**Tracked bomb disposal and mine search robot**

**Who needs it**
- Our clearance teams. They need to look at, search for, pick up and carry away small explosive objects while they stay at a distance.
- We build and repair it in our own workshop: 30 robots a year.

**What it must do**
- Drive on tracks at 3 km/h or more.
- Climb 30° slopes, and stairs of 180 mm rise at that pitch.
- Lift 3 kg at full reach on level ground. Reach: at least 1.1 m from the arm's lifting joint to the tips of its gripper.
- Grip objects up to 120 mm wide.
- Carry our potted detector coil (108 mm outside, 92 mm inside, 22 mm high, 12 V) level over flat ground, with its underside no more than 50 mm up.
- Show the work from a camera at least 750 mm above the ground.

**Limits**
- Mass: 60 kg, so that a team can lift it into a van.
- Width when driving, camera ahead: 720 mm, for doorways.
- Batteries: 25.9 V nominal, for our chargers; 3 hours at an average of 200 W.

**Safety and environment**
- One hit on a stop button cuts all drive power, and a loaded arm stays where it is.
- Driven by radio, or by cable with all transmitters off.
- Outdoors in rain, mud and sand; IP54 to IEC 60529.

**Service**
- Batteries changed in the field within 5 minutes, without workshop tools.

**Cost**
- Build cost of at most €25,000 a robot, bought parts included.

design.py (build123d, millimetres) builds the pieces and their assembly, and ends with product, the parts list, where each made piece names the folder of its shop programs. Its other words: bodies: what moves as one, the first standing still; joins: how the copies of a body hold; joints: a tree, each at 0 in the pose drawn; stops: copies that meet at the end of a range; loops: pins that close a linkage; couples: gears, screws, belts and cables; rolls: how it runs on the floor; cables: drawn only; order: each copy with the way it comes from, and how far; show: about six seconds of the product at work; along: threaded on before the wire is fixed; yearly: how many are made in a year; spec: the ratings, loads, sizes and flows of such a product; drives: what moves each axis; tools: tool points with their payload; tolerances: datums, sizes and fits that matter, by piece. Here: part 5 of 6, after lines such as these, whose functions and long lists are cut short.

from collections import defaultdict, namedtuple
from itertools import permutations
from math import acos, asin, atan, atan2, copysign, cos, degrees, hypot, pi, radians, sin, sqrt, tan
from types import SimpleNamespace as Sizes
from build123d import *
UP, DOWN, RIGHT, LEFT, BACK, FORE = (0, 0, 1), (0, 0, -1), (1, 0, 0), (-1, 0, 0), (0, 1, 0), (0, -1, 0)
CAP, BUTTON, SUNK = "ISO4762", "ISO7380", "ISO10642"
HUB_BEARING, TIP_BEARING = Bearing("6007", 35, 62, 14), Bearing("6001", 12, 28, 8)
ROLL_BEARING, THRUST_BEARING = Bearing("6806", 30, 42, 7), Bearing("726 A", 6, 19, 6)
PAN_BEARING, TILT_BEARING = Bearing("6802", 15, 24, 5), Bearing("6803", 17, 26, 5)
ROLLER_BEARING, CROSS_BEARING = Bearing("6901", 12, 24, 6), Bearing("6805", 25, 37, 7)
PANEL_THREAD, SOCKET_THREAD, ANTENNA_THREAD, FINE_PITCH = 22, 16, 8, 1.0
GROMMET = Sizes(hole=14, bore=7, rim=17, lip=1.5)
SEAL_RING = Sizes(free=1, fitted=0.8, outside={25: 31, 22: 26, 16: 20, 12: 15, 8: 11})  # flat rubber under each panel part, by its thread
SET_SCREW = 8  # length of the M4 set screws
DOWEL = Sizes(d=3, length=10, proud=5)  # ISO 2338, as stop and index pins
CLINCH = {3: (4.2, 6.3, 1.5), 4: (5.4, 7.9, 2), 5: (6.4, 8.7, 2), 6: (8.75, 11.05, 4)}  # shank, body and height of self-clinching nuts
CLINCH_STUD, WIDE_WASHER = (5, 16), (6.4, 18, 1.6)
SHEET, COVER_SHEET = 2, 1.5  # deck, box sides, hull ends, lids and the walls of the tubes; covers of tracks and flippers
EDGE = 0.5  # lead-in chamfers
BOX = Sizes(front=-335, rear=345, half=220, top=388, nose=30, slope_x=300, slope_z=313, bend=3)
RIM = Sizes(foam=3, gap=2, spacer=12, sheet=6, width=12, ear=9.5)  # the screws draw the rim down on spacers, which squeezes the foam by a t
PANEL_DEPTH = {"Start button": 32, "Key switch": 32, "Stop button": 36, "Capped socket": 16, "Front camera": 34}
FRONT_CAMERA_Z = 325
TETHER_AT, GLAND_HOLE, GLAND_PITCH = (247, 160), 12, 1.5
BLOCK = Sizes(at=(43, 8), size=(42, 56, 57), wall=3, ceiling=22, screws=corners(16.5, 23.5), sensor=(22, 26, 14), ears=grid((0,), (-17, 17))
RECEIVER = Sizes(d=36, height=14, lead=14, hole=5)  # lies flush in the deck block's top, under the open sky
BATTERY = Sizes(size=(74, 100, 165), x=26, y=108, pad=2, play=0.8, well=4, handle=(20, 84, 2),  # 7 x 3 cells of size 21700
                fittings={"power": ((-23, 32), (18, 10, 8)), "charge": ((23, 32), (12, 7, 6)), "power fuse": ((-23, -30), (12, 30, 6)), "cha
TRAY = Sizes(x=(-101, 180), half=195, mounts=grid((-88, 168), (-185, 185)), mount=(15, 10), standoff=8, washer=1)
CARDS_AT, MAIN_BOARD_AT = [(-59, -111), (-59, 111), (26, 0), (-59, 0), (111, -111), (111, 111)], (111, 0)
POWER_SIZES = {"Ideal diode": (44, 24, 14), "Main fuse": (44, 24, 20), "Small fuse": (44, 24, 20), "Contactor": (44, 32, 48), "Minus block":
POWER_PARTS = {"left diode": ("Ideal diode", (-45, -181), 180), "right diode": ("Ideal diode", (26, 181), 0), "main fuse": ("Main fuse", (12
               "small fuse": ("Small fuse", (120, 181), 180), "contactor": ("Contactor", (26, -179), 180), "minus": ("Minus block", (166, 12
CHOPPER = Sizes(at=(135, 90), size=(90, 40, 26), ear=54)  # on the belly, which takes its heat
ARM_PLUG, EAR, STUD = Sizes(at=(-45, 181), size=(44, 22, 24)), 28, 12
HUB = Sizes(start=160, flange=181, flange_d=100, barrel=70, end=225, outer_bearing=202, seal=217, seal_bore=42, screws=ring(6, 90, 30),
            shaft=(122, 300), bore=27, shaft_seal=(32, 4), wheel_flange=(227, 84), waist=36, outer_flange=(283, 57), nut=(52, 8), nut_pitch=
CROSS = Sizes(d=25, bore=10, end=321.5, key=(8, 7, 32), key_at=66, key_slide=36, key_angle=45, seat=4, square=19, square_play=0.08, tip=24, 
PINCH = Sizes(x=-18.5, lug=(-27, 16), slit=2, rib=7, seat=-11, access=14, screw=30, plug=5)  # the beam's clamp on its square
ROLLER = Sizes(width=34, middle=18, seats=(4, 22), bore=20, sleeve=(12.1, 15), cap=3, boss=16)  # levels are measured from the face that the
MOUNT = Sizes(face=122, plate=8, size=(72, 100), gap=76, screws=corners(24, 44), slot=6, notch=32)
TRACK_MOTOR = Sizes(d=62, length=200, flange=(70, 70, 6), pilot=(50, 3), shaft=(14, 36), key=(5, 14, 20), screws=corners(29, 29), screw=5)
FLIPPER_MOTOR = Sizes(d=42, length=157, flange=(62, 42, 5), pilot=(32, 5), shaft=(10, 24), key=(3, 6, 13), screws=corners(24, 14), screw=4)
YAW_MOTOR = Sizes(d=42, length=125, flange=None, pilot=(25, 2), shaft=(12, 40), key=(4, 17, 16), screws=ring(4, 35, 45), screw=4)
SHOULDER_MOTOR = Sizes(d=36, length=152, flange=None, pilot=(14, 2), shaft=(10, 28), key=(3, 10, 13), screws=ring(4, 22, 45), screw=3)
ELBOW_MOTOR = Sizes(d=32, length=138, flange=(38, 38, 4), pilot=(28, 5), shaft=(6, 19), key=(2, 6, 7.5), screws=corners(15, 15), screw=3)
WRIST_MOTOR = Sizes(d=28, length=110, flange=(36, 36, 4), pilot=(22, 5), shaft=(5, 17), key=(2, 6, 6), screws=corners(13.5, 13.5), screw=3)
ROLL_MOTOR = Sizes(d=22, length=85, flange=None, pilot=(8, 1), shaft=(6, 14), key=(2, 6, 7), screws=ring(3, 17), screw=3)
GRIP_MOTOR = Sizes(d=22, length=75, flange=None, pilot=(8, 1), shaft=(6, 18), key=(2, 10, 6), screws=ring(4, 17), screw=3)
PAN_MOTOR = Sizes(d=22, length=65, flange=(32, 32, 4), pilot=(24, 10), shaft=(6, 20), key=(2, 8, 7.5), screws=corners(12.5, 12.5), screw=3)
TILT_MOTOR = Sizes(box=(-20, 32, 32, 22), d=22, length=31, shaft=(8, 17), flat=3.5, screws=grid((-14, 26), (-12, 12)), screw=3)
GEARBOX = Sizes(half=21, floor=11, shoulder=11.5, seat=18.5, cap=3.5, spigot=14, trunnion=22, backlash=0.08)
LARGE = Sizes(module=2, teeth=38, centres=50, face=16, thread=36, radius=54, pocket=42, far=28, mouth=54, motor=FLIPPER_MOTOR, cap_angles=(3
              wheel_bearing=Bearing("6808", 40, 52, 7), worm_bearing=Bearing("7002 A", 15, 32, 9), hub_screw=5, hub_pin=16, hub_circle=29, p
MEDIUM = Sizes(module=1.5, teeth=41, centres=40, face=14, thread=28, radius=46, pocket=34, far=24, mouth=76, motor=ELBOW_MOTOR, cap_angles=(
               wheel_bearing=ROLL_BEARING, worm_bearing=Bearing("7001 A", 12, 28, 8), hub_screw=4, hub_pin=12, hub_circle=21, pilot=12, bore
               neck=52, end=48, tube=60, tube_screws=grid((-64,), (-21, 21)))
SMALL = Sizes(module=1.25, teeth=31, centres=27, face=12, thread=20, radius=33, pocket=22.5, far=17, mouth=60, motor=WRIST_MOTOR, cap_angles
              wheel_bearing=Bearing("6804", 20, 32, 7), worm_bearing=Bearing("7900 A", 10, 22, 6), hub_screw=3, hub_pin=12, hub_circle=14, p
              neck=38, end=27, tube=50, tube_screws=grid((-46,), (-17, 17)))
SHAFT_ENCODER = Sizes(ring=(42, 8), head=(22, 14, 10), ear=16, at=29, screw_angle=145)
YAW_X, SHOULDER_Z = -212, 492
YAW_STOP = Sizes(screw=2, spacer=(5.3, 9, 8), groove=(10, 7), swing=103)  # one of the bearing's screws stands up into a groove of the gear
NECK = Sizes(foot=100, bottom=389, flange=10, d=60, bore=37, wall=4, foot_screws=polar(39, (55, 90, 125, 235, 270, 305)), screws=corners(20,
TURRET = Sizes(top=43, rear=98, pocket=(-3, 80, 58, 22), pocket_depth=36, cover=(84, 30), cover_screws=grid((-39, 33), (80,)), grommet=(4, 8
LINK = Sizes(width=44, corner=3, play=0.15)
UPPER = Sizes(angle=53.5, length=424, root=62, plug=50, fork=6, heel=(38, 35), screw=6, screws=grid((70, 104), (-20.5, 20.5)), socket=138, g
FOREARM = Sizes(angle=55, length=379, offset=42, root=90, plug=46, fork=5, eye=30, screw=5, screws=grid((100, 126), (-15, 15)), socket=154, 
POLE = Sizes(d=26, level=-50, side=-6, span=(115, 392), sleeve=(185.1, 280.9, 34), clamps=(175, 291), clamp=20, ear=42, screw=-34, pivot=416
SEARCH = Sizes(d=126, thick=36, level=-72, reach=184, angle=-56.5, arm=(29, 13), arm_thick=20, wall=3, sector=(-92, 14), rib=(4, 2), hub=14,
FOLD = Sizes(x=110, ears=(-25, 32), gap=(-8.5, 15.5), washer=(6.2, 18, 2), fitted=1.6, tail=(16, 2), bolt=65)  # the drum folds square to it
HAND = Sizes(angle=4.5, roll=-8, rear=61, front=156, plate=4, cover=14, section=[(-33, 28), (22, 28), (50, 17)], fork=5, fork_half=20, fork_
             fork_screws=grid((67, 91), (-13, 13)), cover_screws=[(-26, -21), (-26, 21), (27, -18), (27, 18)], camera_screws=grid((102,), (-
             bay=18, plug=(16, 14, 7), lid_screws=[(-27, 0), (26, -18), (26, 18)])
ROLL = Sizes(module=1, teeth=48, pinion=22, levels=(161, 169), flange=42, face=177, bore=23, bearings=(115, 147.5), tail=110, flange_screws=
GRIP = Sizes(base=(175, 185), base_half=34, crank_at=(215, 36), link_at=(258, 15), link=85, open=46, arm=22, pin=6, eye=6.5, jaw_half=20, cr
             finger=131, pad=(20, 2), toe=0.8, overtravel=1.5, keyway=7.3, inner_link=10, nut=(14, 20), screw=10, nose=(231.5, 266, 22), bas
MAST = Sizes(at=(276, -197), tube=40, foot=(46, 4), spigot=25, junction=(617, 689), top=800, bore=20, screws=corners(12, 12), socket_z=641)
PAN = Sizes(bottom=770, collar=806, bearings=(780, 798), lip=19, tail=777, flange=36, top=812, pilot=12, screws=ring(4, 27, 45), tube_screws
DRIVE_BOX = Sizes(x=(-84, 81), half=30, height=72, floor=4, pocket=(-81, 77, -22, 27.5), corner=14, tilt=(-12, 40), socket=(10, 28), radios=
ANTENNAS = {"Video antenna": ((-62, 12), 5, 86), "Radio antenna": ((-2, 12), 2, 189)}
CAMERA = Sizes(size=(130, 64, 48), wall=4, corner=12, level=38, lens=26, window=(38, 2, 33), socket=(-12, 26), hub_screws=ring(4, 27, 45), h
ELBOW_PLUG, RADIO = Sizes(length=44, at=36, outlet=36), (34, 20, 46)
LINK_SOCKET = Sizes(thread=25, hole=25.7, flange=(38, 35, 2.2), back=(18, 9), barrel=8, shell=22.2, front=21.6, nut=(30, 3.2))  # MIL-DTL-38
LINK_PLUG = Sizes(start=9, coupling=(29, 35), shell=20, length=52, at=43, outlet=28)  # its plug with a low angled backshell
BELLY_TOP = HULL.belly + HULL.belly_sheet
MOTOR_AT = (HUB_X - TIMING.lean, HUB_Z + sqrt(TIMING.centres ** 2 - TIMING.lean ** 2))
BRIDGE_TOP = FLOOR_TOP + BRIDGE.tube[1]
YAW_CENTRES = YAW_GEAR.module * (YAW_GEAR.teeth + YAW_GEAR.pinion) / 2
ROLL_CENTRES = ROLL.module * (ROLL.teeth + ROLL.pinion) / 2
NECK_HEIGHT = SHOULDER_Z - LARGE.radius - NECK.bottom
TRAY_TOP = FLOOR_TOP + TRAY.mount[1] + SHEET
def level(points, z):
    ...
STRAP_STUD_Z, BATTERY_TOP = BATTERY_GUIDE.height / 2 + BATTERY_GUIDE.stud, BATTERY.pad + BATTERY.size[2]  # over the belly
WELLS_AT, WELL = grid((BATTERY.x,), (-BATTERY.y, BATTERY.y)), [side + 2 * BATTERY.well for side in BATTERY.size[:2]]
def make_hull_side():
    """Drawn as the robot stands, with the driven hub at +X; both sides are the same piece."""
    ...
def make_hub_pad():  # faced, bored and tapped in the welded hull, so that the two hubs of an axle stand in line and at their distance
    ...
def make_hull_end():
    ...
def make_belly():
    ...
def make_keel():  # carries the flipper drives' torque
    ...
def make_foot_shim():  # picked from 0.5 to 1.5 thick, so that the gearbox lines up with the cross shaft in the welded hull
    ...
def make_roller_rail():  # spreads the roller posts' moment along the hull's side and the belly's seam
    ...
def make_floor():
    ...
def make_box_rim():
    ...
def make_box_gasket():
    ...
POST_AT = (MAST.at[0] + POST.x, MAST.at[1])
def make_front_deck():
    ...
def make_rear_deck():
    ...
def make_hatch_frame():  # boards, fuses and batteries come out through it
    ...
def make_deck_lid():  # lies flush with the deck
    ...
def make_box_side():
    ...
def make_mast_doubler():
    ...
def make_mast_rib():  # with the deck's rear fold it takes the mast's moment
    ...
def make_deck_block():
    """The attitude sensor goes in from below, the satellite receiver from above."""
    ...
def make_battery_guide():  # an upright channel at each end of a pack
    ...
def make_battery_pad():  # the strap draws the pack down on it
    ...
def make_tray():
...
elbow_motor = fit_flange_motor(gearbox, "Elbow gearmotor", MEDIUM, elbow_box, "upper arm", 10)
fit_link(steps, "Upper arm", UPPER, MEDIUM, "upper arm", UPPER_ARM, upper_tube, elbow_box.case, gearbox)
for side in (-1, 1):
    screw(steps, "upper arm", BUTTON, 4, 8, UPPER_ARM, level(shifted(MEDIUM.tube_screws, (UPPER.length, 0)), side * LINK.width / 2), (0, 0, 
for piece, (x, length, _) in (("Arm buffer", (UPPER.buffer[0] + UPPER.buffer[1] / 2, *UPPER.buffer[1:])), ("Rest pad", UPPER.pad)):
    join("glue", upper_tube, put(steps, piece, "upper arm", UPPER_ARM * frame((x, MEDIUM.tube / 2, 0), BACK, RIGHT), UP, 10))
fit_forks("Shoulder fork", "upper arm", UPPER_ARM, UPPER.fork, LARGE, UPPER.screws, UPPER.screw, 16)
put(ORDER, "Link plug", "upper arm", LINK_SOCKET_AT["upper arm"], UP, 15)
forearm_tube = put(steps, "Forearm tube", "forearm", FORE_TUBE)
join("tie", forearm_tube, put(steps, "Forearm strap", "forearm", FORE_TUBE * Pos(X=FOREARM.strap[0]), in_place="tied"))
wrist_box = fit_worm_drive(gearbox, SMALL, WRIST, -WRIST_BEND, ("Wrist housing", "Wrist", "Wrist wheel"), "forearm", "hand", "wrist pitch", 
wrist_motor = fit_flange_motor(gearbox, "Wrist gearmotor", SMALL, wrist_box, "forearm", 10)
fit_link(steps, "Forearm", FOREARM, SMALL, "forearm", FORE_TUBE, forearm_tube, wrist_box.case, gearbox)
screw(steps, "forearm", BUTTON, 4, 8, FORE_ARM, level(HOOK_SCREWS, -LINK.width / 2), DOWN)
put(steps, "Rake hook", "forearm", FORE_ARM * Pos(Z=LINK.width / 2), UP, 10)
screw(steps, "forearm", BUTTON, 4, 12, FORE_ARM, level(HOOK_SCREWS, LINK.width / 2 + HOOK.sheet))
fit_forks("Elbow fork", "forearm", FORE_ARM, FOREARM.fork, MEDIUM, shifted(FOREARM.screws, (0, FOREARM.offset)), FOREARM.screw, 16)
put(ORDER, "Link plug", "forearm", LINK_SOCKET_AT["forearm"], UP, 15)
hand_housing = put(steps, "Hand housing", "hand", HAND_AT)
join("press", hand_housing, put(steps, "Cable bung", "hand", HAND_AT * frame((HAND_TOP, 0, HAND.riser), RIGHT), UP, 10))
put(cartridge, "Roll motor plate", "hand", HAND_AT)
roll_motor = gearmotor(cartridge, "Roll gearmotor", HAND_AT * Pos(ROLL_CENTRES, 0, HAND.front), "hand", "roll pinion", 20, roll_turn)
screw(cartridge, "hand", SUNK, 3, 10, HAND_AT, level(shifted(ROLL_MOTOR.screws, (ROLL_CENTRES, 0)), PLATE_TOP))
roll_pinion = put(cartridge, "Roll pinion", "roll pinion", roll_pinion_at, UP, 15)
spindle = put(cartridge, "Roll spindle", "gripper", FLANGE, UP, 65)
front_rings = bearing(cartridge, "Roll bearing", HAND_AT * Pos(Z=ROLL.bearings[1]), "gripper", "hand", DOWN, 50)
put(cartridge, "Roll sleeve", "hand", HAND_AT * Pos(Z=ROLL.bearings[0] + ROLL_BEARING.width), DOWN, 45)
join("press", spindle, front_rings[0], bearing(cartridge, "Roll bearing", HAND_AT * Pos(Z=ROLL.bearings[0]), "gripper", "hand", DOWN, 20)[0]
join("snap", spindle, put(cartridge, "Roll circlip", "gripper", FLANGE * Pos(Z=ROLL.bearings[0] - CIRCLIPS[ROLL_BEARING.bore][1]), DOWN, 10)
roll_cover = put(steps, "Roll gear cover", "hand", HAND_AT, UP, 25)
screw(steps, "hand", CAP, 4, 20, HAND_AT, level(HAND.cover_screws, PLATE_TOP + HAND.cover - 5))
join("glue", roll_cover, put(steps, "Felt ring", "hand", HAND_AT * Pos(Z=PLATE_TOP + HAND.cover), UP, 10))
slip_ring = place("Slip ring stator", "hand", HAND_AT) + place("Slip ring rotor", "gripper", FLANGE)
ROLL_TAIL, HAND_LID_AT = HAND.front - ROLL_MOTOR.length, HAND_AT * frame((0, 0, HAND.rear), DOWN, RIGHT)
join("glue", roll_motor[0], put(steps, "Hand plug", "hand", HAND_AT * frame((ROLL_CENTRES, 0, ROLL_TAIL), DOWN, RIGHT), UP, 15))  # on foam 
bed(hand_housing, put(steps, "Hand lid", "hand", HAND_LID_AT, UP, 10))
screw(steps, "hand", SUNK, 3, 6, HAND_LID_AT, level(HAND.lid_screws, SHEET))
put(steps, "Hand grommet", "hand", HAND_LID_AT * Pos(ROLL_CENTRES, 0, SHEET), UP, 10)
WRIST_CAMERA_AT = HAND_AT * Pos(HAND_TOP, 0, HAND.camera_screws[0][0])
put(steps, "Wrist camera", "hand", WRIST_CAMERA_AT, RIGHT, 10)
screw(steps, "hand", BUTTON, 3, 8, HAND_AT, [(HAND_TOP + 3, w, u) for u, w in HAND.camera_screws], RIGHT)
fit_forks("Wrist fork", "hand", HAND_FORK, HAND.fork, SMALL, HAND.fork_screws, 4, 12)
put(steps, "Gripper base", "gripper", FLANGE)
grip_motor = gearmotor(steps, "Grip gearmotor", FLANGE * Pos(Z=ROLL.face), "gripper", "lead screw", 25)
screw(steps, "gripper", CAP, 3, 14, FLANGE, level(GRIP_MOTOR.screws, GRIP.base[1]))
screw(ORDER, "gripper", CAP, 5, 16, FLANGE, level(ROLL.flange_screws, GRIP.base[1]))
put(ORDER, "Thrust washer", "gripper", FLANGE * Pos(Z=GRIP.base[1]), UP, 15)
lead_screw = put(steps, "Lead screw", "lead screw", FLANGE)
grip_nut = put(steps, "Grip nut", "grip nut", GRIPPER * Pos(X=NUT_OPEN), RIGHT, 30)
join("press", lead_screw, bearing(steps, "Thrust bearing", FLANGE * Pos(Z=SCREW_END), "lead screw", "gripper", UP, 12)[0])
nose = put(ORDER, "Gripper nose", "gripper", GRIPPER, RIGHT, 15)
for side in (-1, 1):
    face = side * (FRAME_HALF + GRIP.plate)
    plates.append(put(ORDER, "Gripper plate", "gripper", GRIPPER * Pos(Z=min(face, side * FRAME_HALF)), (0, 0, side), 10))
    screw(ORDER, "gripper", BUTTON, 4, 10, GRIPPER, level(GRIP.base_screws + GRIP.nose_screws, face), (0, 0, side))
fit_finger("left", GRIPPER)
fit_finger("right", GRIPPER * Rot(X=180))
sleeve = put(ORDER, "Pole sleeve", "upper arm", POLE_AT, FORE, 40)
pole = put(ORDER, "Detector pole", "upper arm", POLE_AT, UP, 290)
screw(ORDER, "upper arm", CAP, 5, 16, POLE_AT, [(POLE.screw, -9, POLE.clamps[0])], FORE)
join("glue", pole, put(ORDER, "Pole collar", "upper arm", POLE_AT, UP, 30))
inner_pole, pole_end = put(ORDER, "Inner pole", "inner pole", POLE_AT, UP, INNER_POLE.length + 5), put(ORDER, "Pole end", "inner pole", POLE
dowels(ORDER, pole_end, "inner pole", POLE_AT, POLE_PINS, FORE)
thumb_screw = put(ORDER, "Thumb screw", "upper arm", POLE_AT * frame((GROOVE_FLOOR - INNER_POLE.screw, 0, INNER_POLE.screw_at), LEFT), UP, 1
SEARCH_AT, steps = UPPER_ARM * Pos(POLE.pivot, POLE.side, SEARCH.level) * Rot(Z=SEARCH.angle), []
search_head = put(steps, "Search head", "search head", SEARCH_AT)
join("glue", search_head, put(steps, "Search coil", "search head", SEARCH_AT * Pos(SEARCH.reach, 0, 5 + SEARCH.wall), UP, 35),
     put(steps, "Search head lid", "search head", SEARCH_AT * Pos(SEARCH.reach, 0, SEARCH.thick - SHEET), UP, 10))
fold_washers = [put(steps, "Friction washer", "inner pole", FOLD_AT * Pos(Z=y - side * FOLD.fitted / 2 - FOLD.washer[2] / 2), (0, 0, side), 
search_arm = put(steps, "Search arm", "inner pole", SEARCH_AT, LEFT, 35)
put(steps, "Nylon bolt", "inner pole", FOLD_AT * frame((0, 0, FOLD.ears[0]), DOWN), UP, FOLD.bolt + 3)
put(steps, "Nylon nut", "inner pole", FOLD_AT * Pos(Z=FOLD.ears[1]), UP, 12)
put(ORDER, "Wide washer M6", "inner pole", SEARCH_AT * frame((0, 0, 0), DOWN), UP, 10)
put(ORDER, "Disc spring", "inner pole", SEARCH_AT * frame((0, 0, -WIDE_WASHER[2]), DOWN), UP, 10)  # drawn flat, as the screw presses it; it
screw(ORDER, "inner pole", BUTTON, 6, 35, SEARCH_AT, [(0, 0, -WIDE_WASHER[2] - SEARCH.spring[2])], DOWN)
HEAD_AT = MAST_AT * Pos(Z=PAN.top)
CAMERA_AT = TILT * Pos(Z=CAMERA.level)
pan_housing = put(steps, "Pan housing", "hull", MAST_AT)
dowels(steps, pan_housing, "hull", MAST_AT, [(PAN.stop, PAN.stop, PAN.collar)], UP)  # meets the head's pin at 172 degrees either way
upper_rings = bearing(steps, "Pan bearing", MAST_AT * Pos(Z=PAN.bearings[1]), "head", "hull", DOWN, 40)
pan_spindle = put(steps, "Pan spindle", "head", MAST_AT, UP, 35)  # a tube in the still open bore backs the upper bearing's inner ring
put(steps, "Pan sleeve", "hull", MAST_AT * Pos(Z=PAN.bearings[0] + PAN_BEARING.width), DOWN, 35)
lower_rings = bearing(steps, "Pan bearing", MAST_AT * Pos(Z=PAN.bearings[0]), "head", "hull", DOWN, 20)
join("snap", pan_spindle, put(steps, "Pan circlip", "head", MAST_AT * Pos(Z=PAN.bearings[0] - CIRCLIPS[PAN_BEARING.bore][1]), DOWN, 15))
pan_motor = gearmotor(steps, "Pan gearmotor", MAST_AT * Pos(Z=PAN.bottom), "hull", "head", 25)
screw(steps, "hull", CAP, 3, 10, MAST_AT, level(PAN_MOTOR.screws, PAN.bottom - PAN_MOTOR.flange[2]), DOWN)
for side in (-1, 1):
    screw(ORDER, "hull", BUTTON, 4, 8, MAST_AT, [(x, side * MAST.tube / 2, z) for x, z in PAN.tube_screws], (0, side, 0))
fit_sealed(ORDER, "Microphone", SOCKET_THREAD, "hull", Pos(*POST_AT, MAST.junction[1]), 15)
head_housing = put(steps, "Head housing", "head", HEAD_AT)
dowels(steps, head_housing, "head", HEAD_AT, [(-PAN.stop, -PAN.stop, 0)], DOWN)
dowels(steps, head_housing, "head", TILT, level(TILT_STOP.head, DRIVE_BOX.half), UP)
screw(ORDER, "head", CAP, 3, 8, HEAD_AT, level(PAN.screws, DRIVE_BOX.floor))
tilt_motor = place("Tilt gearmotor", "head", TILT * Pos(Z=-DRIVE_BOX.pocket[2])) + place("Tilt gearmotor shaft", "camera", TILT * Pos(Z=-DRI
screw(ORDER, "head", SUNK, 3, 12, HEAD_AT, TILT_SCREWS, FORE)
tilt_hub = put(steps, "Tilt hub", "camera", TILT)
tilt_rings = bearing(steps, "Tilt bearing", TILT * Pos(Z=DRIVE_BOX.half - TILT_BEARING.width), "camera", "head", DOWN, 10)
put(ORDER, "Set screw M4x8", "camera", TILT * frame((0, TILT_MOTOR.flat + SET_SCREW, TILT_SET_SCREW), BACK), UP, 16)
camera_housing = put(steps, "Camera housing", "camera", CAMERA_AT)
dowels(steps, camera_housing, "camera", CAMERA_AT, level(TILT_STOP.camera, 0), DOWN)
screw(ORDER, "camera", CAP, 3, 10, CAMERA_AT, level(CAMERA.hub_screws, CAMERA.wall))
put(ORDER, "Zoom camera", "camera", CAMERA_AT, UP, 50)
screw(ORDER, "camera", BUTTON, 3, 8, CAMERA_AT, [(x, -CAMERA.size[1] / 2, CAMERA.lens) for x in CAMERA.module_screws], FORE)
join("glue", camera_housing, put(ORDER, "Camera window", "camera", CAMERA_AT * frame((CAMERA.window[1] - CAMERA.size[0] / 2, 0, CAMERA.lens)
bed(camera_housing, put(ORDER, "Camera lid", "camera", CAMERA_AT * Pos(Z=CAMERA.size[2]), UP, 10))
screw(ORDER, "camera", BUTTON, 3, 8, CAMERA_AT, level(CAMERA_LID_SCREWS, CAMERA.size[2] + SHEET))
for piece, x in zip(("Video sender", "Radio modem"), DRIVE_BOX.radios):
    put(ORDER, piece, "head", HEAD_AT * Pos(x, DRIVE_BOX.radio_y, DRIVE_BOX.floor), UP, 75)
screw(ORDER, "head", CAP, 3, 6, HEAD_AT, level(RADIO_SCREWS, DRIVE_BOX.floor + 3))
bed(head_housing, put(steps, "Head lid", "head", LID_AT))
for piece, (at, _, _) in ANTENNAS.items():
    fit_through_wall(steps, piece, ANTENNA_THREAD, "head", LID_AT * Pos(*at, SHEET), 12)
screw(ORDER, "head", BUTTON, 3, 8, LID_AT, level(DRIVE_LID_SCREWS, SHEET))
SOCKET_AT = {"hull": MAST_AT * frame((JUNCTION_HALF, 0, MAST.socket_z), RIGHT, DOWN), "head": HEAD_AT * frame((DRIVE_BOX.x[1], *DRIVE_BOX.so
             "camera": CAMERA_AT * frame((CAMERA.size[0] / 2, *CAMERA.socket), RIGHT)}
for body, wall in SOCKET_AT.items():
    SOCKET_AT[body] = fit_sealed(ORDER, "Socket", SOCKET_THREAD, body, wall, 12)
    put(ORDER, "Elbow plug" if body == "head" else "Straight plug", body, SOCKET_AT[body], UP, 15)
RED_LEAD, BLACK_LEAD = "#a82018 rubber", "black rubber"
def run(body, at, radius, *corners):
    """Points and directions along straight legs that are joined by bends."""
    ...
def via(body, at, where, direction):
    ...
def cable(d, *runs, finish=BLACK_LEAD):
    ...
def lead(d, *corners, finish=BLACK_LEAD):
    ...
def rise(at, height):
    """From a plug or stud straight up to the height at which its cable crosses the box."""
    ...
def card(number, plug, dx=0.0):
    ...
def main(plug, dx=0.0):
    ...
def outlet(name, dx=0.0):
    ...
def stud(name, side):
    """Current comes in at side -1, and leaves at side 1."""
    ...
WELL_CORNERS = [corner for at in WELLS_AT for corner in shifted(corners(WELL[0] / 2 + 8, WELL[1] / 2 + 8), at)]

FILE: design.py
def past_wells(start, end, leg):
    """The corners of the shortest way that leaves the tray's wells open, and has no leg too short for its bends."""
    def legs(by):
        points = [Vector(*p[:2]) for p in (start, *by, end)]
        return list(zip(points, points[1:]))

    def free(a, b):
        spots = [a + (b - a) * (k / 40) for k in range(41)]
        return (b - a).length > leg and not any(abs(p.X - x) < WELL[0] / 2 and abs(p.Y - y) < WELL[1] / 2 for p in spots for x, y in WELLS_AT)

    ways = [by for count in range(3) for by in permutations(WELL_CORNERS, count)]
    return next(by for by in sorted(ways, key=lambda by: sum((b - a).length for a, b in legs(by))) if all(free(*pair) for pair in legs(by)))


def link(d, start, end, height, finish=BLACK_LEAD):
    lead(d, *rise(start, height), *level(past_wells(start, end, 7.2 * d), height), *rise(end, height)[::-1], finish=finish)


def pack_socket(at, name, dx=0.0):
    (x, y), size = BATTERY.fittings[name]
    return point(at, (x + dx, y, BATTERY_TOP + size[2]))


UNDER_TRAY, REAR_GAP, CROSSING, POLES = 276, 207, (340, 350, 360, 370, 378), ((-3.6, RED_LEAD), (3.6, BLACK_LEAD))
for at, diode in zip(BATTERIES_AT, ("left diode", "right diode")):  # a pack's two plugs are pulled before it is lifted
    for (dx, colour), end in zip(POLES, (stud(diode, -1), stud("minus", -1))):
        lead(5, *rise(pack_socket(at, "power", dx), CROSSING[3]), *rise(end, CROSSING[3])[::-1], finish=colour)
    link(5, stud(diode, 1), stud("main fuse", -1), CROSSING[3], RED_LEAD)
link(5, stud("main fuse", 1), stud("contactor", -1), CROSSING[4], RED_LEAD)
link(5, stud("main fuse", 1), stud("small fuse", -1), CROSSING[2], RED_LEAD)
link(2.5, stud("small fuse", 1), main("supply", -2.5), CROSSING[1], RED_LEAD)
link(2.5, stud("minus", 1), main("supply", 2.5), CROSSING[1])
for (dx, colour), source, height in zip(POLES, ("contactor", "minus"), (CROSSING[4], CROSSING[3])):
    link(5, stud(source, 1), outlet("inlet", dx), height, colour)
    x, y = CHOPPER.at[0], CHOPPER.at[1] + 3 * dx
    lead(4, *rise((x, y, BELLY_TOP + CHOPPER.size[2]), UNDER_TRAY), *rise((REAR_GAP, y, UNDER_TRAY), CROSSING[2]), *rise(outlet("chopper", dx), CROSSING[2])[::-1], finish=colour)
    for number in range(1, len(CARDS_AT) + 1):
        link(4, outlet(f"card {number}", dx), card(number, "supply", dx), height, colour)
x, y = POWER_PARTS["contactor"][1]
lead(2.5, *rise(main("contactor"), CROSSING[0]), (x + 62, y, CROSSING[0]), (x + POWER_SIZES["Contactor"][0] / 2, y, CROSSING[0]))
link(2, main("contactor", 2.5), outlet("precharge", POLES[0][0]), CROSSING[1], RED_LEAD)
for number in range(1, len(CARDS_AT) + 1):
    for motor in "AB":  # the encoder's and brake's cores leave the motor's cable just above its plug
        link(2.5, card(number, f"encoder {motor}"), card(number, motor), CROSSING[0] - 8)
link(4, main("bus"), card(6, "bus in"), CROSSING[0])
for first, second in ((6, 5), (5, 3), (3, 4), (4, 1), (1, 2)):
    link(4, card(first, "bus out"), card(second, "bus in"), CROSSING[0])

for side_name, number, plug_side in (("left", 6, 1), ("right", 1, -1)):
    tail = [point(SIDES[side_name], (*MOTOR_AT, z)) for z in (MOUNT.face - TRACK_MOTOR.length, -135)]
    lead(7, tail[0], *rise(tail[1], CROSSING[2]), *rise(card(number, "A"), CROSSING[2])[::-1])
    at, x = hub_frame(side_name, 1), 8 - LARGE.mouth - FLIPPER_MOTOR.length
    under_motor = [point(at, p) for p in ((x, LARGE.centres - 0.425 * FLIPPER_MOTOR.d, 0), (x, 5, 0), (-100, 5, 0), (-100, 5, -55))]
    gap = [(225, 55, UNDER_TRAY)] if plug_side > 0 else []
    climb = [*rise(under_motor[-1], UNDER_TRAY), *gap]
    lead(5, *under_motor[:-1], *climb, (*climb[-1][:2], CROSSING[1]), *rise(card(number, "B"), CROSSING[1])[::-1])
    head = (0, SHAFT_ENCODER.at, -GEARBOX.half - SHAFT_ENCODER.head[2])
    beside = [point(at, p) for p in (head, (*head[:2], -62), (-100, head[1], -62))]
    climb = [*rise(beside[-1], UNDER_TRAY), *[(x, y + 7, z) for x, y, z in gap]]
    lead(3, *beside[:-1], *climb, (*climb[-1][:2], CROSSING[0]), *rise(card(number, "encoder B"), CROSSING[0])[::-1])
cap = point(YAW, (YAW_CENTRES, 0.425 * YAW_MOTOR.d, BRIDGE_TOP - YAW_MOTOR.length + 8))
lead(5, cap, *rise((cap[0], 65, cap[2]), CROSSING[1]), *rise(card(2, "A"), CROSSING[1])[::-1])
cable(5, run("hull", WORLD, 18, *rise(card(2, "B"), CROSSING[2]), (-120, 140, CROSSING[2]), (YAW_X + 15, 140, CROSSING[2]), (YAW_X + 15, 140, 300)),
      via("hull", YAW, (15, 85, 276), FORE), via("turret", YAW, (0, 0.425 * SHOULDER_MOTOR.d, NECK.bottom + NECK_HEIGHT - NECK.wall - SHOULDER_MOTOR.length + 8), FORE))

for name, plug in (("Start button", "start"), ("Key switch", "key"), ("Stop button", "stop")):
    behind = [point(PANEL_AT[name], (0, 0, -z)) for z in (PANEL_DEPTH[name], PANEL_DEPTH[name] + 25)]
    lead(3, *behind, (200, main(plug)[1], CROSSING[0]), *rise(main(plug), CROSSING[0])[::-1])
for at, y in zip(BATTERIES_AT, (-3, 3)):
    behind, end = [point(PANEL_AT["Charge socket"], (y, 0, -z)) for z in (PANEL_DEPTH["Capped socket"], 45)], pack_socket(at, "charge")
    lead(4, *behind, (220, end[1] / 2, CROSSING[1]), *rise(end, CROSSING[1])[::-1])
lead(3, point(TETHER_SOCKET_AT, (0, 0, -PANEL_DEPTH["Capped socket"])), (*TETHER_AT, CROSSING[0]), (200, 60, CROSSING[0]), *rise(main("tether"), CROSSING[0])[::-1])
inside = point(FRONT_CAMERA_AT, (0, 0, -PANEL_DEPTH["Front camera"]))[0]
lead(3, (inside, 0, FRONT_CAMERA_Z), (inside + 14, 0, FRONT_CAMERA_Z), (inside + 14, 120, CROSSING[0] + 5), (-130, 130, CROSSING[0] + 5), (-30, 30, CROSSING[0] + 5), *rise(main("front camera"), CROSSING[0] + 5)[::-1])
lead(3, (*BLOCK.at, BOX.top + BLOCK.ceiling - BLOCK.sensor[2]), (*BLOCK.at, CROSSING[2] + 5), *rise(main("attitude"), CROSSING[2] + 5)[::-1])
cable(2, via("hull", block_at, (RECEIVER.lead, 0, BLOCK.size[2] - RECEIVER.height), DOWN), via("hull", block_at, (RECEIVER.lead, 0, 13), DOWN), via("hull", block_at, (2, 0, -1), DOWN),
      run("hull", WORLD, 8, point(block_at, (2, 0, -8)), (BLOCK.at[0] + 2, BLOCK.at[1], CROSSING[2]), *rise(main("receiver"), CROSSING[2])[::-1]))

# Mast and head
UNDER_RIB = (230, -160, CROSSING[0])
lead(3, *rise(main("microphone"), CROSSING[1]), (*POST_AT, CROSSING[1]), (*POST_AT, MAST.junction[1] + SEAL_RING.fitted - 10))
for d, start, (x, y) in ((4, main("mast"), (-4, 3)), (3, card(5, "B"), (-4, -3))):
    lead(d, *rise(start, CROSSING[1]), (190, -68, CROSSING[1]), UNDER_RIB, *[point(MAST_AT, (x, y, z)) for z in (CROSSING[0], MAST.socket_z)], point(MAST_AT, (JUNCTION_HALF + SEAL_RING.fitted - 7, y, MAST.socket_z)))
lead(3, *rise(card(5, "A"), CROSSING[2]), (190, -68, CROSSING[2]), UNDER_RIB, *[point(MAST_AT, (0, 7.5, z)) for z in (CROSSING[0], PAN.bottom - PAN_MOTOR.length)])
# The head's cable is long enough to follow it round the mast: its bight hangs toward the far side
cable(6, via("hull", SOCKET_AT["hull"], (0, 0, 58), UP), via("hull", MAST_AT, (118, 30, 624), (0.3, 1, -0.4)), via("hull", MAST_AT, (128, 82, 600), (0.15, 1, -0.1)), via("hull", MAST_AT, (133, 108, 626), (0, -0.1, 1)),
      via("hull", MAST_AT, (128, 50, 685), (-0.1, -0.9, 1)), via("head", SOCKET_AT["head"], (ELBOW_PLUG.outlet + 60, 0, ELBOW_PLUG.at - 6), (-1, 0, 0.05)), via("head", SOCKET_AT["head"], (ELBOW_PLUG.outlet, 0, ELBOW_PLUG.at), LEFT))
cable(5, via("camera", SOCKET_AT["camera"], (0, 0, 58), UP), via("head", MAST_AT, (190, -50, 848), (1, 0.2, -0.2)), via("head", MAST_AT, (235, -18, 814), (0, 0.7, -0.7)),
      via("head", MAST_AT, (190, 8, 802), (-1, 0.1, 0.3)), via("head", SOCKET_AT["head"], (0, 0, ELBOW_PLUG.length), DOWN))
socket_back, (sender_x, modem_x), y = DRIVE_BOX.x[1] + SEAL_RING.fitted - 7, DRIVE_BOX.radios, DRIVE_BOX.radio_y
cable(3, run("head", HEAD_AT, 10, (socket_back, DRIVE_BOX.socket[0] + 3, DRIVE_BOX.socket[1]), (modem_x + RADIO[0] / 2, DRIVE_BOX.socket[0] + 3, DRIVE_BOX.socket[1])))
cable(3, run("head", HEAD_AT, 10, (modem_x - RADIO[0] / 2, y, 25), (sender_x + RADIO[0] / 2, y, 25)))
cable(2, via("head", HEAD_AT, (socket_back, DRIVE_BOX.socket[0] - 4, DRIVE_BOX.socket[1]), LEFT), via("head", HEAD_AT, (64, -3, 33), (-0.3, -1, 0.4)),
      via("head", HEAD_AT, (DRIVE_BOX.tilt[0] + TILT_MOTOR.box[1] + TILT_MOTOR.length, -11, DRIVE_BOX.tilt[1] - 3), LEFT))
(video_at, _, _), (radio_at, _, _), foot = *ANTENNAS.values(), DRIVE_BOX.height + SHEET + SEAL_RING.fitted - 8
cable(2, via("head", HEAD_AT, (*video_at, foot), DOWN), via("head", HEAD_AT, (sender_x - 14, video_at[1], DRIVE_BOX.floor + RADIO[2]), DOWN))
cable(2, run("head", HEAD_AT, 8, (*radio_at, foot), (*radio_at, 42), (modem_x - RADIO[0] / 2, radio_at[1], 42)))
cable(4, run("camera", CAMERA_AT, 14, (CAMERA.size[0] / 2 + SEAL_RING.fitted - 7, *CAMERA.socket), (CAMERA.module[1], *CAMERA.socket)))

# Arm
HARNESS, GROMMET_TOP = 7, LINK.width / 2 + 4
ELBOW_TAIL, WRIST_TAIL = UPPER.length - MEDIUM.mouth - ELBOW_MOTOR.length, FOREARM.length - SMALL.mouth - WRIST_MOTOR.length
LINK_OUTLET, SOCKET_BACK = (LINK_PLUG.outlet, 0, LINK_PLUG.at), LINK.width / 2 - SHEET - SEAL_RING.fitted - LINK_SOCKET.flange[2] - LINK_SOCKET.back[1]
(x, y), top = ARM_PLUG.at, TRAY_TOP + ARM_PLUG.size[2]
for dx, d, start in ((-8, 4, card(3, "A")), (-2, 4, card(3, "B")), (4, 4, card(4, "A")), (10, 4, card(4, "B")), (16, 3, main("arm"))):
    link(d, start, (x + dx, y, top), CROSSING[1])
riser = LARGE.centres + NECK.cable[0]
cable(HARNESS, run("hull", WORLD, 25, *rise((x - 16, y, top), CROSSING[3]), (YAW_X - 15, 120, CROSSING[3]), (YAW_X - 15, 120, 300)), via("hull", YAW, (30, 42, 267), (0.1, -1, 0)),
      run("turret", SHOULDER, 22, (322 - SHOULDER_Z, riser, 0), (-36, riser, 0), (*TURRET.grommet, 0), (*TURRET.grommet, GROMMET_TOP)),
      via("turret", SHOULDER, (0, 50, 56), FORE), via("upper arm", UPPER_ARM, (12, -6, 60), RIGHT), via("upper arm", LINK_SOCKET_AT["upper arm"], LINK_OUTLET, LEFT))
cable(5, run("upper arm", UPPER_ARM, 16, (UPPER.socket, 0, SOCKET_BACK), (UPPER.socket, 0, -9), (ELBOW_TAIL, -7, -8)))
cable(6, run("upper arm", UPPER_ARM, 21, (ELBOW_TAIL, 7, 0), (UPPER.grommet, 0, 0), (UPPER.grommet, 0, 45), (UPPER.length - 70, 0, 44)),
      via("forearm", FORE_TUBE, (60, 0, 58), RIGHT), via("forearm", LINK_SOCKET_AT["forearm"], LINK_OUTLET, LEFT))

cable(5, run("forearm", FORE_TUBE, 16, (FOREARM.socket, 0, SOCKET_BACK), (FOREARM.socket, 0, -9), (WRIST_TAIL, -5, -8)))
PLUG_MID, PLUG_END = ROLL_TAIL - HAND.plug[2] / 2, HAND.plug[0] / 2
cable(5, run("forearm", FORE_TUBE, 18, (WRIST_TAIL, 6, 0), (FOREARM.grommet, 0, 0), (FOREARM.grommet, 0, 42), (230, -30, 34), (FOREARM.length - 20, -32, 34)),
      run("hand", HAND_AT, 18, (ROLL_CENTRES, 40, 36), (ROLL_CENTRES, 0, 36), (ROLL_CENTRES, 0, ROLL_TAIL - HAND.plug[2])))
for y in range(-5, 6, 2):  # the slip ring's six wires, of 0.25 mm2
    cable(1, run("hand", HAND_AT, 4, (ROLL_CENTRES - PLUG_END, y, PLUG_MID), (0, y, PLUG_MID), (0, y, ROLL.slip_ring[1] - 2)))
cable(1.5, via("hand", WRIST_CAMERA_AT, (22, 0, 9.5), DOWN), via("hand", HAND_AT, (HAND_TOP + 4, 0, HAND.riser), LEFT), via("hand", HAND_AT, (ROLL_CENTRES + PLUG_END, 0, HAND.riser), LEFT))

# Mine detector. Its lead rises beside the shoulder motor and turns with the turret. Inside the pole it is a coiled cord that follows the inner pole; it is drawn straight
x, (gland_x, _), gland_top = -NECK.cable[0], NECK.gland, point(GLAND_AT)[2] + 22
cable(3, run("hull", WORLD, 14, *rise(main("detector"), CROSSING[2]), (-30, -35, CROSSING[2]), (-110, -110, CROSSING[2]), (YAW_X, -110, CROSSING[2]), (YAW_X, -110, 305)),
      via("hull", YAW, (-16, -55, 270), BACK),
      run("turret", YAW, 10, (x, 0, 322), (x, 0, 373), (gland_x, 0, 380), (gland_x, 0, gland_top + 10.5), (gland_x - 6, -32, gland_top + 10.5)),
      via("upper arm", UPPER_ARM, (8, -30, -58), (0.9, -0.2, 0)), via("upper arm", UPPER_ARM, (62, -32, -53), (1, 0.4, 0)), via("upper arm", POLE_AT, (0, 0, POLE.span[0]), UP),
      run("inner pole", POLE_AT, 10, (0, POLE.lead, POLE.span[1] - 30), (0, POLE.lead, POLE.pivot - 16), (0, 17, POLE.pivot - 7), (-6, 17, POLE.pivot + 5)),
      via("inner pole", SEARCH_AT, (60, 14, SEARCH.lead[1] - 2), RIGHT), via("inner pole", SEARCH_AT, (92, 30, SEARCH.lead[1] + 12), RIGHT),
      run("search head", SEARCH_AT, 10, (SEARCH.reach - SEARCH.d / 2, *SEARCH.lead), (SEARCH.reach - sqrt(SEARCH.coil[0] ** 2 / 4 - SEARCH.lead[0] ** 2), *SEARCH.lead)))


def copies(piece, shape):
    return [at * shape for at in PLACES[piece]]


if __name__ == "__main__":
    assembly = Compound(children=[
        *copies("Belly", make_belly()),  # Belly
        *copies("Keel", make_keel()),  # Keel
        *copies("Hull side", make_hull_side()),  # Hull side
        *copies("Hub pad", make_hub_pad()),  # Hub pad
        *copies("Roller rail", make_roller_rail()),  # Roller rail
        *copies("Hull end", make_hull_end()),  # Hull end
        *copies("Floor", make_floor()),  # Floor
        *copies("Flipper gear housing", make_flipper_gear_housing()),  # Flipper gear housing
        *copies("Large worm", make_large_worm()),  # Large worm
        *copies("Flipper worm wheel", make_flipper_worm_wheel()),  # Flipper worm wheel
        *copies("Large cap", make_large_cap()),  # Large cap
        *copies("Clutch cup", make_clutch_cup()),  # Clutch cup
        *copies("Clutch disc", make_clutch_disc()),  # Clutch disc
        *copies("Foot shim", make_foot_shim()),  # Foot shim
        *copies("Hub housing", make_hub_housing()),  # Hub housing
        *copies("Hub shaft", make_hub_shaft()),  # Hub shaft
        *copies("Hub spacer", make_hub_spacer()),  # Hub spacer
        *copies("Motor mount", make_motor_mount()),  # Motor mount
        *copies("Cross shaft", make_cross_shaft()),  # Cross shaft
        *copies("Roller post", make_roller_post()),  # Roller post
        *copies("Roller axle", make_roller_axle()),  # Roller axle
        *copies("Track roller", make_track_roller()),  # Track roller
        *copies("Cover standoff", make_cover_standoff()),  # Cover standoff
        *copies("Idler", make_idler()),  # Idler
        *copies("Roller sleeve", make_roller_sleeve()),  # Roller sleeve
        *copies("Idler slide", make_idler_slide()),  # Idler slide
        *copies("Yaw plate", make_yaw_plate()),  # Yaw plate
        *copies("Bridge tube", make_bridge_tube()),  # Bridge tube
        *copies("Yaw pinion", make_yaw_pinion()),  # Yaw pinion
        *copies("Pinion bridge", make_pinion_bridge()),  # Pinion bridge
        *copies("Yaw gear", make_yaw_gear()),  # Yaw gear
        *copies("Mast junction", make_mast_junction()),  # Mast junction
        *copies("Lower mast tube", make_lower_mast_tube()),  # Lower mast tube
        *copies("Upper mast tube", make_upper_mast_tube()),  # Upper mast tube
        *copies("Post tube", make_post_tube()),  # Post tube
        *copies("Mast foot", make_mast_foot()),  # Mast foot
        *copies("Hatch frame", make_hatch_frame()),  # Hatch frame
        *copies("Front deck", make_front_deck()),  # Front deck
        *copies("Rear deck", make_rear_deck()),  # Rear deck
        *copies("Mast doubler", make_mast_doubler()),  # Mast doubler
        *copies("Mast rib", make_mast_rib()),  # Mast rib
        *copies("Box side", make_box_side()),  # Box side
        *copies("Box rim", make_box_rim()),  # Box rim
        *copies("Box gasket", make_box_gasket()),  # Box gasket
        *copies("Battery guide", make_battery_guide()),  # Battery guide
        *copies("Battery pad", make_battery_pad()),  # Battery pad
        *copies("Tray", make_tray()),  # Tray
        *copies("Motor card", make_motor_card()),  # Motor card
        *copies("Main board", make_main_board()),  # Main board
        *copies("Fuse board", make_fuse_board()),  # Fuse board
        *copies("Deck block", make_deck_block()),  # Deck block
        *copies("Deck lid", make_deck_lid()),  # Deck lid
        *copies("Main wheel", make_main_wheel()),  # Main wheel
        *copies("Track cover", make_track_cover()),  # Track cover
        *copies("Flipper wheel", make_flipper_wheel()),  # Flipper wheel
        *copies("Flipper beam", make_flipper_beam()),  # Flipper beam
        *copies("Bogie", make_bogie()),  # Bogie
        *copies("Road roller", make_road_roller()),  # Road roller
        *copies("Tip wheel", make_tip_wheel()),  # Tip wheel
        *copies("Tip axle", make_tip_axle()),  # Tip axle
        *copies("Tip cover", make_tip_cover()),  # Tip cover
        *copies("Flipper cover", make_flipper_cover()),  # Flipper cover
        *copies("Turret", make_turret()),  # Turret
        *copies("Shoulder wheel", make_shoulder_wheel()),  # Shoulder wheel
        *copies("Neck", make_neck()),  # Neck
        *copies("Turret cover", make_turret_cover()),  # Turret cover
        *copies("Upper arm tube", make_upper_arm_tube()),  # Upper arm tube
        *copies("Pole clamp", make_pole_clamp()),  # Pole clamp
        *copies("Pole saddle", make_pole_saddle()),  # Pole saddle
        *copies("Elbow housing", make_elbow_housing()),  # Elbow housing
        *copies("Elbow worm", make_elbow_worm()),  # Elbow worm
        *copies("Elbow wheel", make_elbow_wheel()),  # Elbow wheel
        *copies("Elbow cap", make_elbow_cap()),  # Elbow cap
        *copies("Upper arm plug", make_upper_arm_plug()),  # Upper arm plug
        *copies("Arm buffer", make_arm_buffer()),  # Arm buffer
        *copies("Rest pad", make_rest_pad()),  # Rest pad
        *copies("Shoulder fork", make_shoulder_fork()),  # Shoulder fork
        *copies("Forearm tube", make_forearm_tube()),  # Forearm tube
        *copies("Wrist housing", make_wrist_housing()),  # Wrist housing
        *copies("Wrist worm", make_wrist_worm()),  # Wrist worm
        *copies("Wrist wheel", make_wrist_wheel()),  # Wrist wheel
        *copies("Wrist cap", make_wrist_cap()),  # Wrist cap
        *copies("Forearm plug", make_forearm_plug()),  # Forearm plug
        *copies("Rake hook", make_rake_hook()),  # Rake hook
        *copies("Elbow fork", make_elbow_fork()),  # Elbow fork
        *copies("Hand housing", make_hand_housing()),  # Hand housing
        *copies("Hand lid", make_hand_lid()),  # Hand lid
        *copies("Roll motor plate", make_roll_motor_plate()),  # Roll motor plate
        *copies("Roll pinion", make_roll_pinion()),  # Roll pinion
        *copies("Roll spindle", make_roll_spindle()),  # Roll spindle
        *copies("Roll sleeve", make_roll_sleeve()),  # Roll sleeve
        *copies("Roll gear cover", make_roll_gear_cover()),  # Roll gear cover
        *copies("Wrist fork", make_wrist_fork()),  # Wrist fork
        *copies("Gripper base", make_gripper_base()),  # Gripper base
        *copies("Lead screw", make_lead_screw()),  # Lead screw
        *copies("Grip nut", make_grip_nut()),  # Grip nut
        *copies("Gripper nose", make_gripper_nose()),  # Gripper nose
        *copies("Gripper plate", make_gripper_plate()),  # Gripper plate
        *copies("Jaw", make_jaw()),  # Jaw
        *copies("Jaw pad", make_jaw_pad()),  # Jaw pad
        *copies("Inner link", make_inner_link()),  # Inner link
        *copies("Crank", make_crank()),  # Crank
        *copies("Pole sleeve", make_pole_sleeve()),  # Pole sleeve
        *copies("Detector pole", make_detector_pole()),  # Detector pole
        *copies("Pole collar", make_pole_collar()),  # Pole collar
        *copies("Inner pole", make_inner_pole()),  # Inner pole
        *copies("Pole end", make_pole_end()),  # Pole end
        *copies("Search arm", make_search_arm()),  # Search arm
        *copies("Search head", make_search_head()),  # Search head
        *copies("Search head lid", make_search_head_lid()),  # Search head lid
        *copies("Pan housing", make_pan_housing()),  # Pan housing
        *copies("Pan sleeve", make_pan_sleeve()),  # Pan sleeve
        *copies("Pan spindle", make_pan_spindle()),  # Pan spindle
        *copies("Head housing", make_head_housing()),  # Head housing
        *copies("Tilt hub", make_tilt_hub()),  # Tilt hub
        *copies("Camera housing", make_camera_housing()),  # Camera housing
        *copies("Camera lid", make_camera_lid()),  # Camera lid
        *copies("Head lid", make_head_lid()),  # Head lid
        *copies("Large worm bearing inner ring", make_inner_ring(LARGE.worm_bearing)),  # Large worm bearing inner ring
        *copies("Large worm bearing outer ring", make_outer_ring(LARGE.worm_bearing)),  # Large worm bearing outer ring
        *copies("Large wheel bearing inner ring", make_inner_ring(LARGE.wheel_bearing)),  # Large wheel bearing inner ring
        *copies("Large wheel bearing outer ring", make_outer_ring(LARGE.wheel_bearing)),  # Large wheel bearing outer ring
        *copies("Large wheel rim", make_wheel_rim(LARGE)),  # Large wheel rim
        *copies("Elbow wheel rim", make_wheel_rim(MEDIUM)),  # Elbow wheel rim

        *copies("Wrist wheel rim", make_wheel_rim(SMALL)),  # Wrist wheel rim
        *copies("Rim key 8", make_key(*LARGE.key)),  # Rim key 8
        *copies("Rim key 5", make_key(*MEDIUM.key)),  # Rim key 5
        *copies("Slip hub", make_slip_hub()),  # Slip hub
        *copies("Slip hub nut", make_slip_hub_nut()),  # Slip hub nut
        *copies("Shaft encoder ring", make_encoder_ring()),  # Shaft encoder ring
        *copies("Shaft encoder head", eared_box(*SHAFT_ENCODER.head, SHAFT_ENCODER.ear, 3)),  # Shaft encoder head
        *copies("Flipper gearmotor", make_gearmotor(FLIPPER_MOTOR)),  # Flipper gearmotor
        *copies("Flipper gearmotor shaft", make_motor_shaft(FLIPPER_MOTOR)),  # Flipper gearmotor shaft
        *copies("Hub bearing inner ring", make_inner_ring(HUB_BEARING)),  # Hub bearing inner ring
        *copies("Hub bearing outer ring", make_outer_ring(HUB_BEARING)),  # Hub bearing outer ring
        *copies("Hub seal", make_lip_seal(HUB.seal_bore, HUB_BEARING.outside, 7)),  # Hub seal
        *copies("Shaft seal", make_lip_seal(CROSS.d, *HUB.shaft_seal)),  # Shaft seal
        *copies("Cross shaft bearing inner ring", make_inner_ring(CROSS_BEARING)),  # Cross shaft bearing inner ring
        *copies("Cross shaft bearing outer ring", make_outer_ring(CROSS_BEARING)),  # Cross shaft bearing outer ring
        *copies("Pulley key", make_key(*HUB.key)),  # Pulley key
        *copies("Hub pulley", make_hub_pulley()),  # Hub pulley
        *copies("Hub nut", make_hub_nut()),  # Hub nut
        *copies("Track gearmotor", make_gearmotor(TRACK_MOTOR)),  # Track gearmotor
        *copies("Track gearmotor shaft", make_motor_shaft(TRACK_MOTOR)),  # Track gearmotor shaft
        *copies("Motor pulley", make_motor_pulley()),  # Motor pulley
        *copies("Timing belt", make_timing_belt()),  # Timing belt
        *copies("Wheel key", make_key(*CROSS.key)),  # Wheel key
        *copies("Set screw M4x8", make_set_screw(4, SET_SCREW)),  # Set screw M4x8
        *copies("Roller bearing inner ring", make_inner_ring(ROLLER_BEARING)),  # Roller bearing inner ring
        *copies("Roller bearing outer ring", make_outer_ring(ROLLER_BEARING)),  # Roller bearing outer ring
        *copies("Roller circlip", make_circlip(ROLLER_BEARING.bore)),  # Roller circlip
        *copies("Roller cap", make_ring(0, ROLLER_BEARING.outside, ROLLER.cap, 0.3)),  # Roller cap
        *copies("Pinion bearing inner ring", make_inner_ring(ROLLER_BEARING)),  # Pinion bearing inner ring
        *copies("Pinion bearing outer ring", make_outer_ring(ROLLER_BEARING)),  # Pinion bearing outer ring
        *copies("Stop sleeve", make_ring(*YAW_STOP.spacer)),  # Stop sleeve
        *copies("Dowel 3x10", make_ring(0, DOWEL.d, DOWEL.length, 0.3)),  # Dowel 3x10
        *copies("Yaw gearmotor", make_gearmotor(YAW_MOTOR)),  # Yaw gearmotor
        *copies("Yaw gearmotor shaft", make_motor_shaft(YAW_MOTOR)),  # Yaw gearmotor shaft
        *copies("Yaw bearing inner ring", make_slewing_inner_ring()),  # Yaw bearing inner ring
        *copies("Yaw bearing outer ring", make_slewing_outer_ring()),  # Yaw bearing outer ring
        *copies("V-ring", make_v_ring()),  # V-ring
        *copies("Lock nut M6", make_nut(6, 10, 5.2, 1.8)),  # Lock nut M6
        *copies("Post boot", make_post_boot()),  # Post boot
        *copies("Lid receptacle", make_lid_receptacle()),  # Lid receptacle
        *copies("Lid screw", make_lid_screw()),  # Lid screw
        *copies("Vent", make_vent()),  # Vent
        *copies("Sealing ring M22", make_ring(PANEL_THREAD, SEAL_RING.outside[PANEL_THREAD], SEAL_RING.free)),  # Sealing ring M22
        *copies("Start button", make_start_button()),  # Start button
        *copies("Panel nut M22", make_nut(PANEL_THREAD, 26, 4)),  # Panel nut M22
        *copies("Key switch", make_key_switch()),  # Key switch
        *copies("Stop button", make_stop_button()),  # Stop button
        *copies("Sealing ring M16", make_ring(SOCKET_THREAD, SEAL_RING.outside[SOCKET_THREAD], SEAL_RING.free)),  # Sealing ring M16
        *copies("Charge socket", make_capped_socket(16)),  # Charge socket
        *copies("Panel nut M16", make_nut(SOCKET_THREAD, 20, 4)),  # Panel nut M16
        *copies("Front camera", make_front_camera()),  # Front camera
        *copies("Tether socket", make_capped_socket(42)),  # Tether socket
        *copies("Sealing ring M12", make_ring(GLAND_HOLE, SEAL_RING.outside[GLAND_HOLE], SEAL_RING.free)),  # Sealing ring M12
        *copies("Cable gland", make_gland()),  # Cable gland
        *copies("Tray mount", make_tray_mount()),  # Tray mount
        *copies("Bonded seal M4", make_ring(4.5, 7, TRAY.washer)),  # Bonded seal M4
        *copies("Gasket spacer", make_ring(6.4, RIM.spacer, RIM.gap)),  # Gasket spacer
        *copies("Battery", make_battery()),  # Battery
        *copies("Battery strap", make_battery_strap()),  # Battery strap
        *copies("Clinch nut M6", make_clinch_nut(6)),  # Clinch nut M6
        *copies("Clinch stud M5", make_ring(0, *CLINCH_STUD)),  # Clinch stud M5
        *copies("Lock nut M5", make_nut(5, 8, 4.7, 1.5)),  # Lock nut M5
        *copies("Brake chopper", eared_box(*CHOPPER.size, CHOPPER.ear, 5)),  # Brake chopper
        *copies("Board standoff", make_ring(3, CLINCH[3][0], TRAY.standoff)),  # Board standoff
        *copies("Clinch nut M4", make_clinch_nut(4)),  # Clinch nut M4
        *copies("Contactor", make_power_part("Contactor")),  # Contactor
        *copies("Ideal diode", make_power_part("Ideal diode")),  # Ideal diode
        *copies("Main fuse", make_power_part("Main fuse")),  # Main fuse
        *copies("Small fuse", make_power_part("Small fuse")),  # Small fuse
        *copies("Minus block", make_power_part("Minus block")),  # Minus block
        *copies("Arm plug", make_arm_plug()),  # Arm plug
        *copies("Attitude sensor", make_attitude_sensor()),  # Attitude sensor
        *copies("Grommet", make_grommet(GROMMET.hole, GROMMET.bore, GROMMET.rim)),  # Grommet
        *copies("Hatch cord", make_hatch_cord()),  # Hatch cord
        *copies("Main track", make_main_track()),  # Main track
        *copies("Tip bearing inner ring", make_inner_ring(TIP_BEARING)),  # Tip bearing inner ring
        *copies("Tip bearing outer ring", make_outer_ring(TIP_BEARING)),  # Tip bearing outer ring
        *copies("Washer M10", make_ring(10.5, 20, 2)),  # Washer M10
        *copies("Thin nut M10", make_nut(10, 16, 5)),  # Thin nut M10
        *copies("Access plug", make_ring(0, PINCH.access + 0.4, PINCH.plug, 0.5)),  # Access plug
        *copies("Flipper belt", make_flipper_belt()),  # Flipper belt
        *copies("Shoulder gearmotor", make_gearmotor(SHOULDER_MOTOR)),  # Shoulder gearmotor
        *copies("Shoulder gearmotor shaft", make_motor_shaft(SHOULDER_MOTOR)),  # Shoulder gearmotor shaft
        *copies("Elbow worm bearing inner ring", make_inner_ring(MEDIUM.worm_bearing)),  # Elbow worm bearing inner ring
        *copies("Elbow worm bearing outer ring", make_outer_ring(MEDIUM.worm_bearing)),  # Elbow worm bearing outer ring
        *copies("Elbow wheel bearing inner ring", make_inner_ring(MEDIUM.wheel_bearing)),  # Elbow wheel bearing inner ring
        *copies("Elbow wheel bearing outer ring", make_outer_ring(MEDIUM.wheel_bearing)),  # Elbow wheel bearing outer ring
        *copies("Elbow gearmotor", make_gearmotor(ELBOW_MOTOR)),  # Elbow gearmotor
        *copies("Elbow gearmotor shaft", make_motor_shaft(ELBOW_MOTOR)),  # Elbow gearmotor shaft
        *copies("Knurled pin 5x16", make_pin(LARGE.hub_screw, LARGE.hub_pin, 8)),  # Knurled pin 5x16
        *copies("Forearm strap", make_harness_strap()),  # Forearm strap
        *copies("Link socket", make_link_socket()),  # Link socket
        *copies("Sealing ring M25", make_ring(LINK_SOCKET.thread, SEAL_RING.outside[LINK_SOCKET.thread], SEAL_RING.free)),  # Sealing ring M25
        *copies("Jam nut M25", make_nut(LINK_SOCKET.thread, *LINK_SOCKET.nut)),  # Jam nut M25
        *copies("Link plug", make_link_plug()),  # Link plug
        *copies("Hand plug", cushion(*HAND.plug)),  # Hand plug
        *copies("Wrist worm bearing inner ring", make_inner_ring(SMALL.worm_bearing)),  # Wrist worm bearing inner ring
        *copies("Wrist worm bearing outer ring", make_outer_ring(SMALL.worm_bearing)),  # Wrist worm bearing outer ring
        *copies("Wrist wheel bearing inner ring", make_inner_ring(SMALL.wheel_bearing)),  # Wrist wheel bearing inner ring
        *copies("Wrist wheel bearing outer ring", make_outer_ring(SMALL.wheel_bearing)),  # Wrist wheel bearing outer ring
        *copies("Wrist gearmotor", make_gearmotor(WRIST_MOTOR)),  # Wrist gearmotor
        *copies("Wrist gearmotor shaft", make_motor_shaft(WRIST_MOTOR)),  # Wrist gearmotor shaft
        *copies("Knurled pin 4x12", make_pin(MEDIUM.hub_screw, MEDIUM.hub_pin, 6)),  # Knurled pin 4x12
        *copies("Slip ring stator", make_slip_ring_stator()),  # Slip ring stator
        *copies("Slip ring rotor", make_slip_ring_rotor()),  # Slip ring rotor
        *copies("Hand grommet", make_grommet(HAND.entry, 5, HAND.entry + 3)),  # Hand grommet
        *copies("Cable bung", make_bung()),  # Cable bung
        *copies("Roll gearmotor", make_gearmotor(ROLL_MOTOR)),  # Roll gearmotor
        *copies("Roll gearmotor shaft", make_motor_shaft(ROLL_MOTOR)),  # Roll gearmotor shaft
        *copies("Roll bearing inner ring", make_inner_ring(ROLL_BEARING)),  # Roll bearing inner ring
        *copies("Roll bearing outer ring", make_outer_ring(ROLL_BEARING)),  # Roll bearing outer ring
        *copies("Roll circlip", make_circlip(ROLL_BEARING.bore)),  # Roll circlip
        *copies("Felt ring", make_ring(*ROLL.felt)),  # Felt ring
        *copies("Wrist camera", make_wrist_camera()),  # Wrist camera
        *copies("Knurled pin 3x12", make_pin(SMALL.hub_screw, SMALL.hub_pin, 6)),  # Knurled pin 3x12
        *copies("Grip gearmotor", make_gearmotor(GRIP_MOTOR)),  # Grip gearmotor
        *copies("Grip gearmotor shaft", make_motor_shaft(GRIP_MOTOR)),  # Grip gearmotor shaft
        *copies("Thrust washer", make_ring(8.2, 11, 0.8)),  # Thrust washer
        *copies("Thrust bearing inner ring", make_inner_ring(THRUST_BEARING)),  # Thrust bearing inner ring
        *copies("Thrust bearing outer ring", make_outer_ring(THRUST_BEARING)),  # Thrust bearing outer ring
        *copies("Knurled pin 6x40", make_pin(GRIP.pin, 40, 5)),  # Knurled pin 6x40
        *copies("Knurled pin 6x50", make_pin(GRIP.pin, 50, 4.5)),  # Knurled pin 6x50
        *copies("Knurled pin 6x56", make_pin(GRIP.pin, 56, 2.5)),  # Knurled pin 6x56
        *copies("Search coil", make_ring(SEARCH.coil[1], SEARCH.coil[0], SEARCH.coil[2], 1)),  # Search coil
        *copies("Thumb screw", make_thumb_screw()),  # Thumb screw
        *copies("Friction washer", make_ring(*FOLD.washer)),  # Friction washer
        *copies("Nylon bolt", make_screw(CAP, 6, FOLD.bolt)),  # Nylon bolt
        *copies("Nylon nut", make_nut(6, 10, 6)),  # Nylon nut
        *copies("Wide washer M6", make_ring(*WIDE_WASHER)),  # Wide washer M6
        *copies("Disc spring", make_ring(*SEARCH.spring)),  # Disc spring
        *copies("Pan bearing inner ring", make_inner_ring(PAN_BEARING)),  # Pan bearing inner ring
        *copies("Pan bearing outer ring", make_outer_ring(PAN_BEARING)),  # Pan bearing outer ring
        *copies("Pan circlip", make_circlip(PAN_BEARING.bore)),  # Pan circlip
        *copies("Pan gearmotor", make_gearmotor(PAN_MOTOR)),  # Pan gearmotor
        *copies("Pan gearmotor shaft", make_motor_shaft(PAN_MOTOR)),  # Pan gearmotor shaft
        *copies("Satellite receiver", make_ring(0, RECEIVER.d, RECEIVER.height, EDGE)),  # Satellite receiver
        *copies("Microphone", make_microphone()),  # Microphone
        *copies("Tilt gearmotor", make_tilt_motor()),  # Tilt gearmotor
        *copies("Tilt gearmotor shaft", make_tilt_motor_shaft()),  # Tilt gearmotor shaft
        *copies("Tilt bearing inner ring", make_inner_ring(TILT_BEARING)),  # Tilt bearing inner ring
        *copies("Tilt bearing outer ring", make_outer_ring(TILT_BEARING)),  # Tilt bearing outer ring
        *copies("Zoom camera", make_zoom_camera()),  # Zoom camera
        *copies("Camera window", make_ring(0, *CAMERA.window[:2])),  # Camera window
        *copies("Video sender", make_radio_module()),  # Video sender
        *copies("Radio modem", make_radio_module()),  # Radio modem
        *copies("Sealing ring M8", make_ring(ANTENNA_THREAD, SEAL_RING.outside[ANTENNA_THREAD], SEAL_RING.free)),  # Sealing ring M8
        *copies("Video antenna", make_antenna(*ANTENNAS["Video antenna"][1:])),  # Video antenna
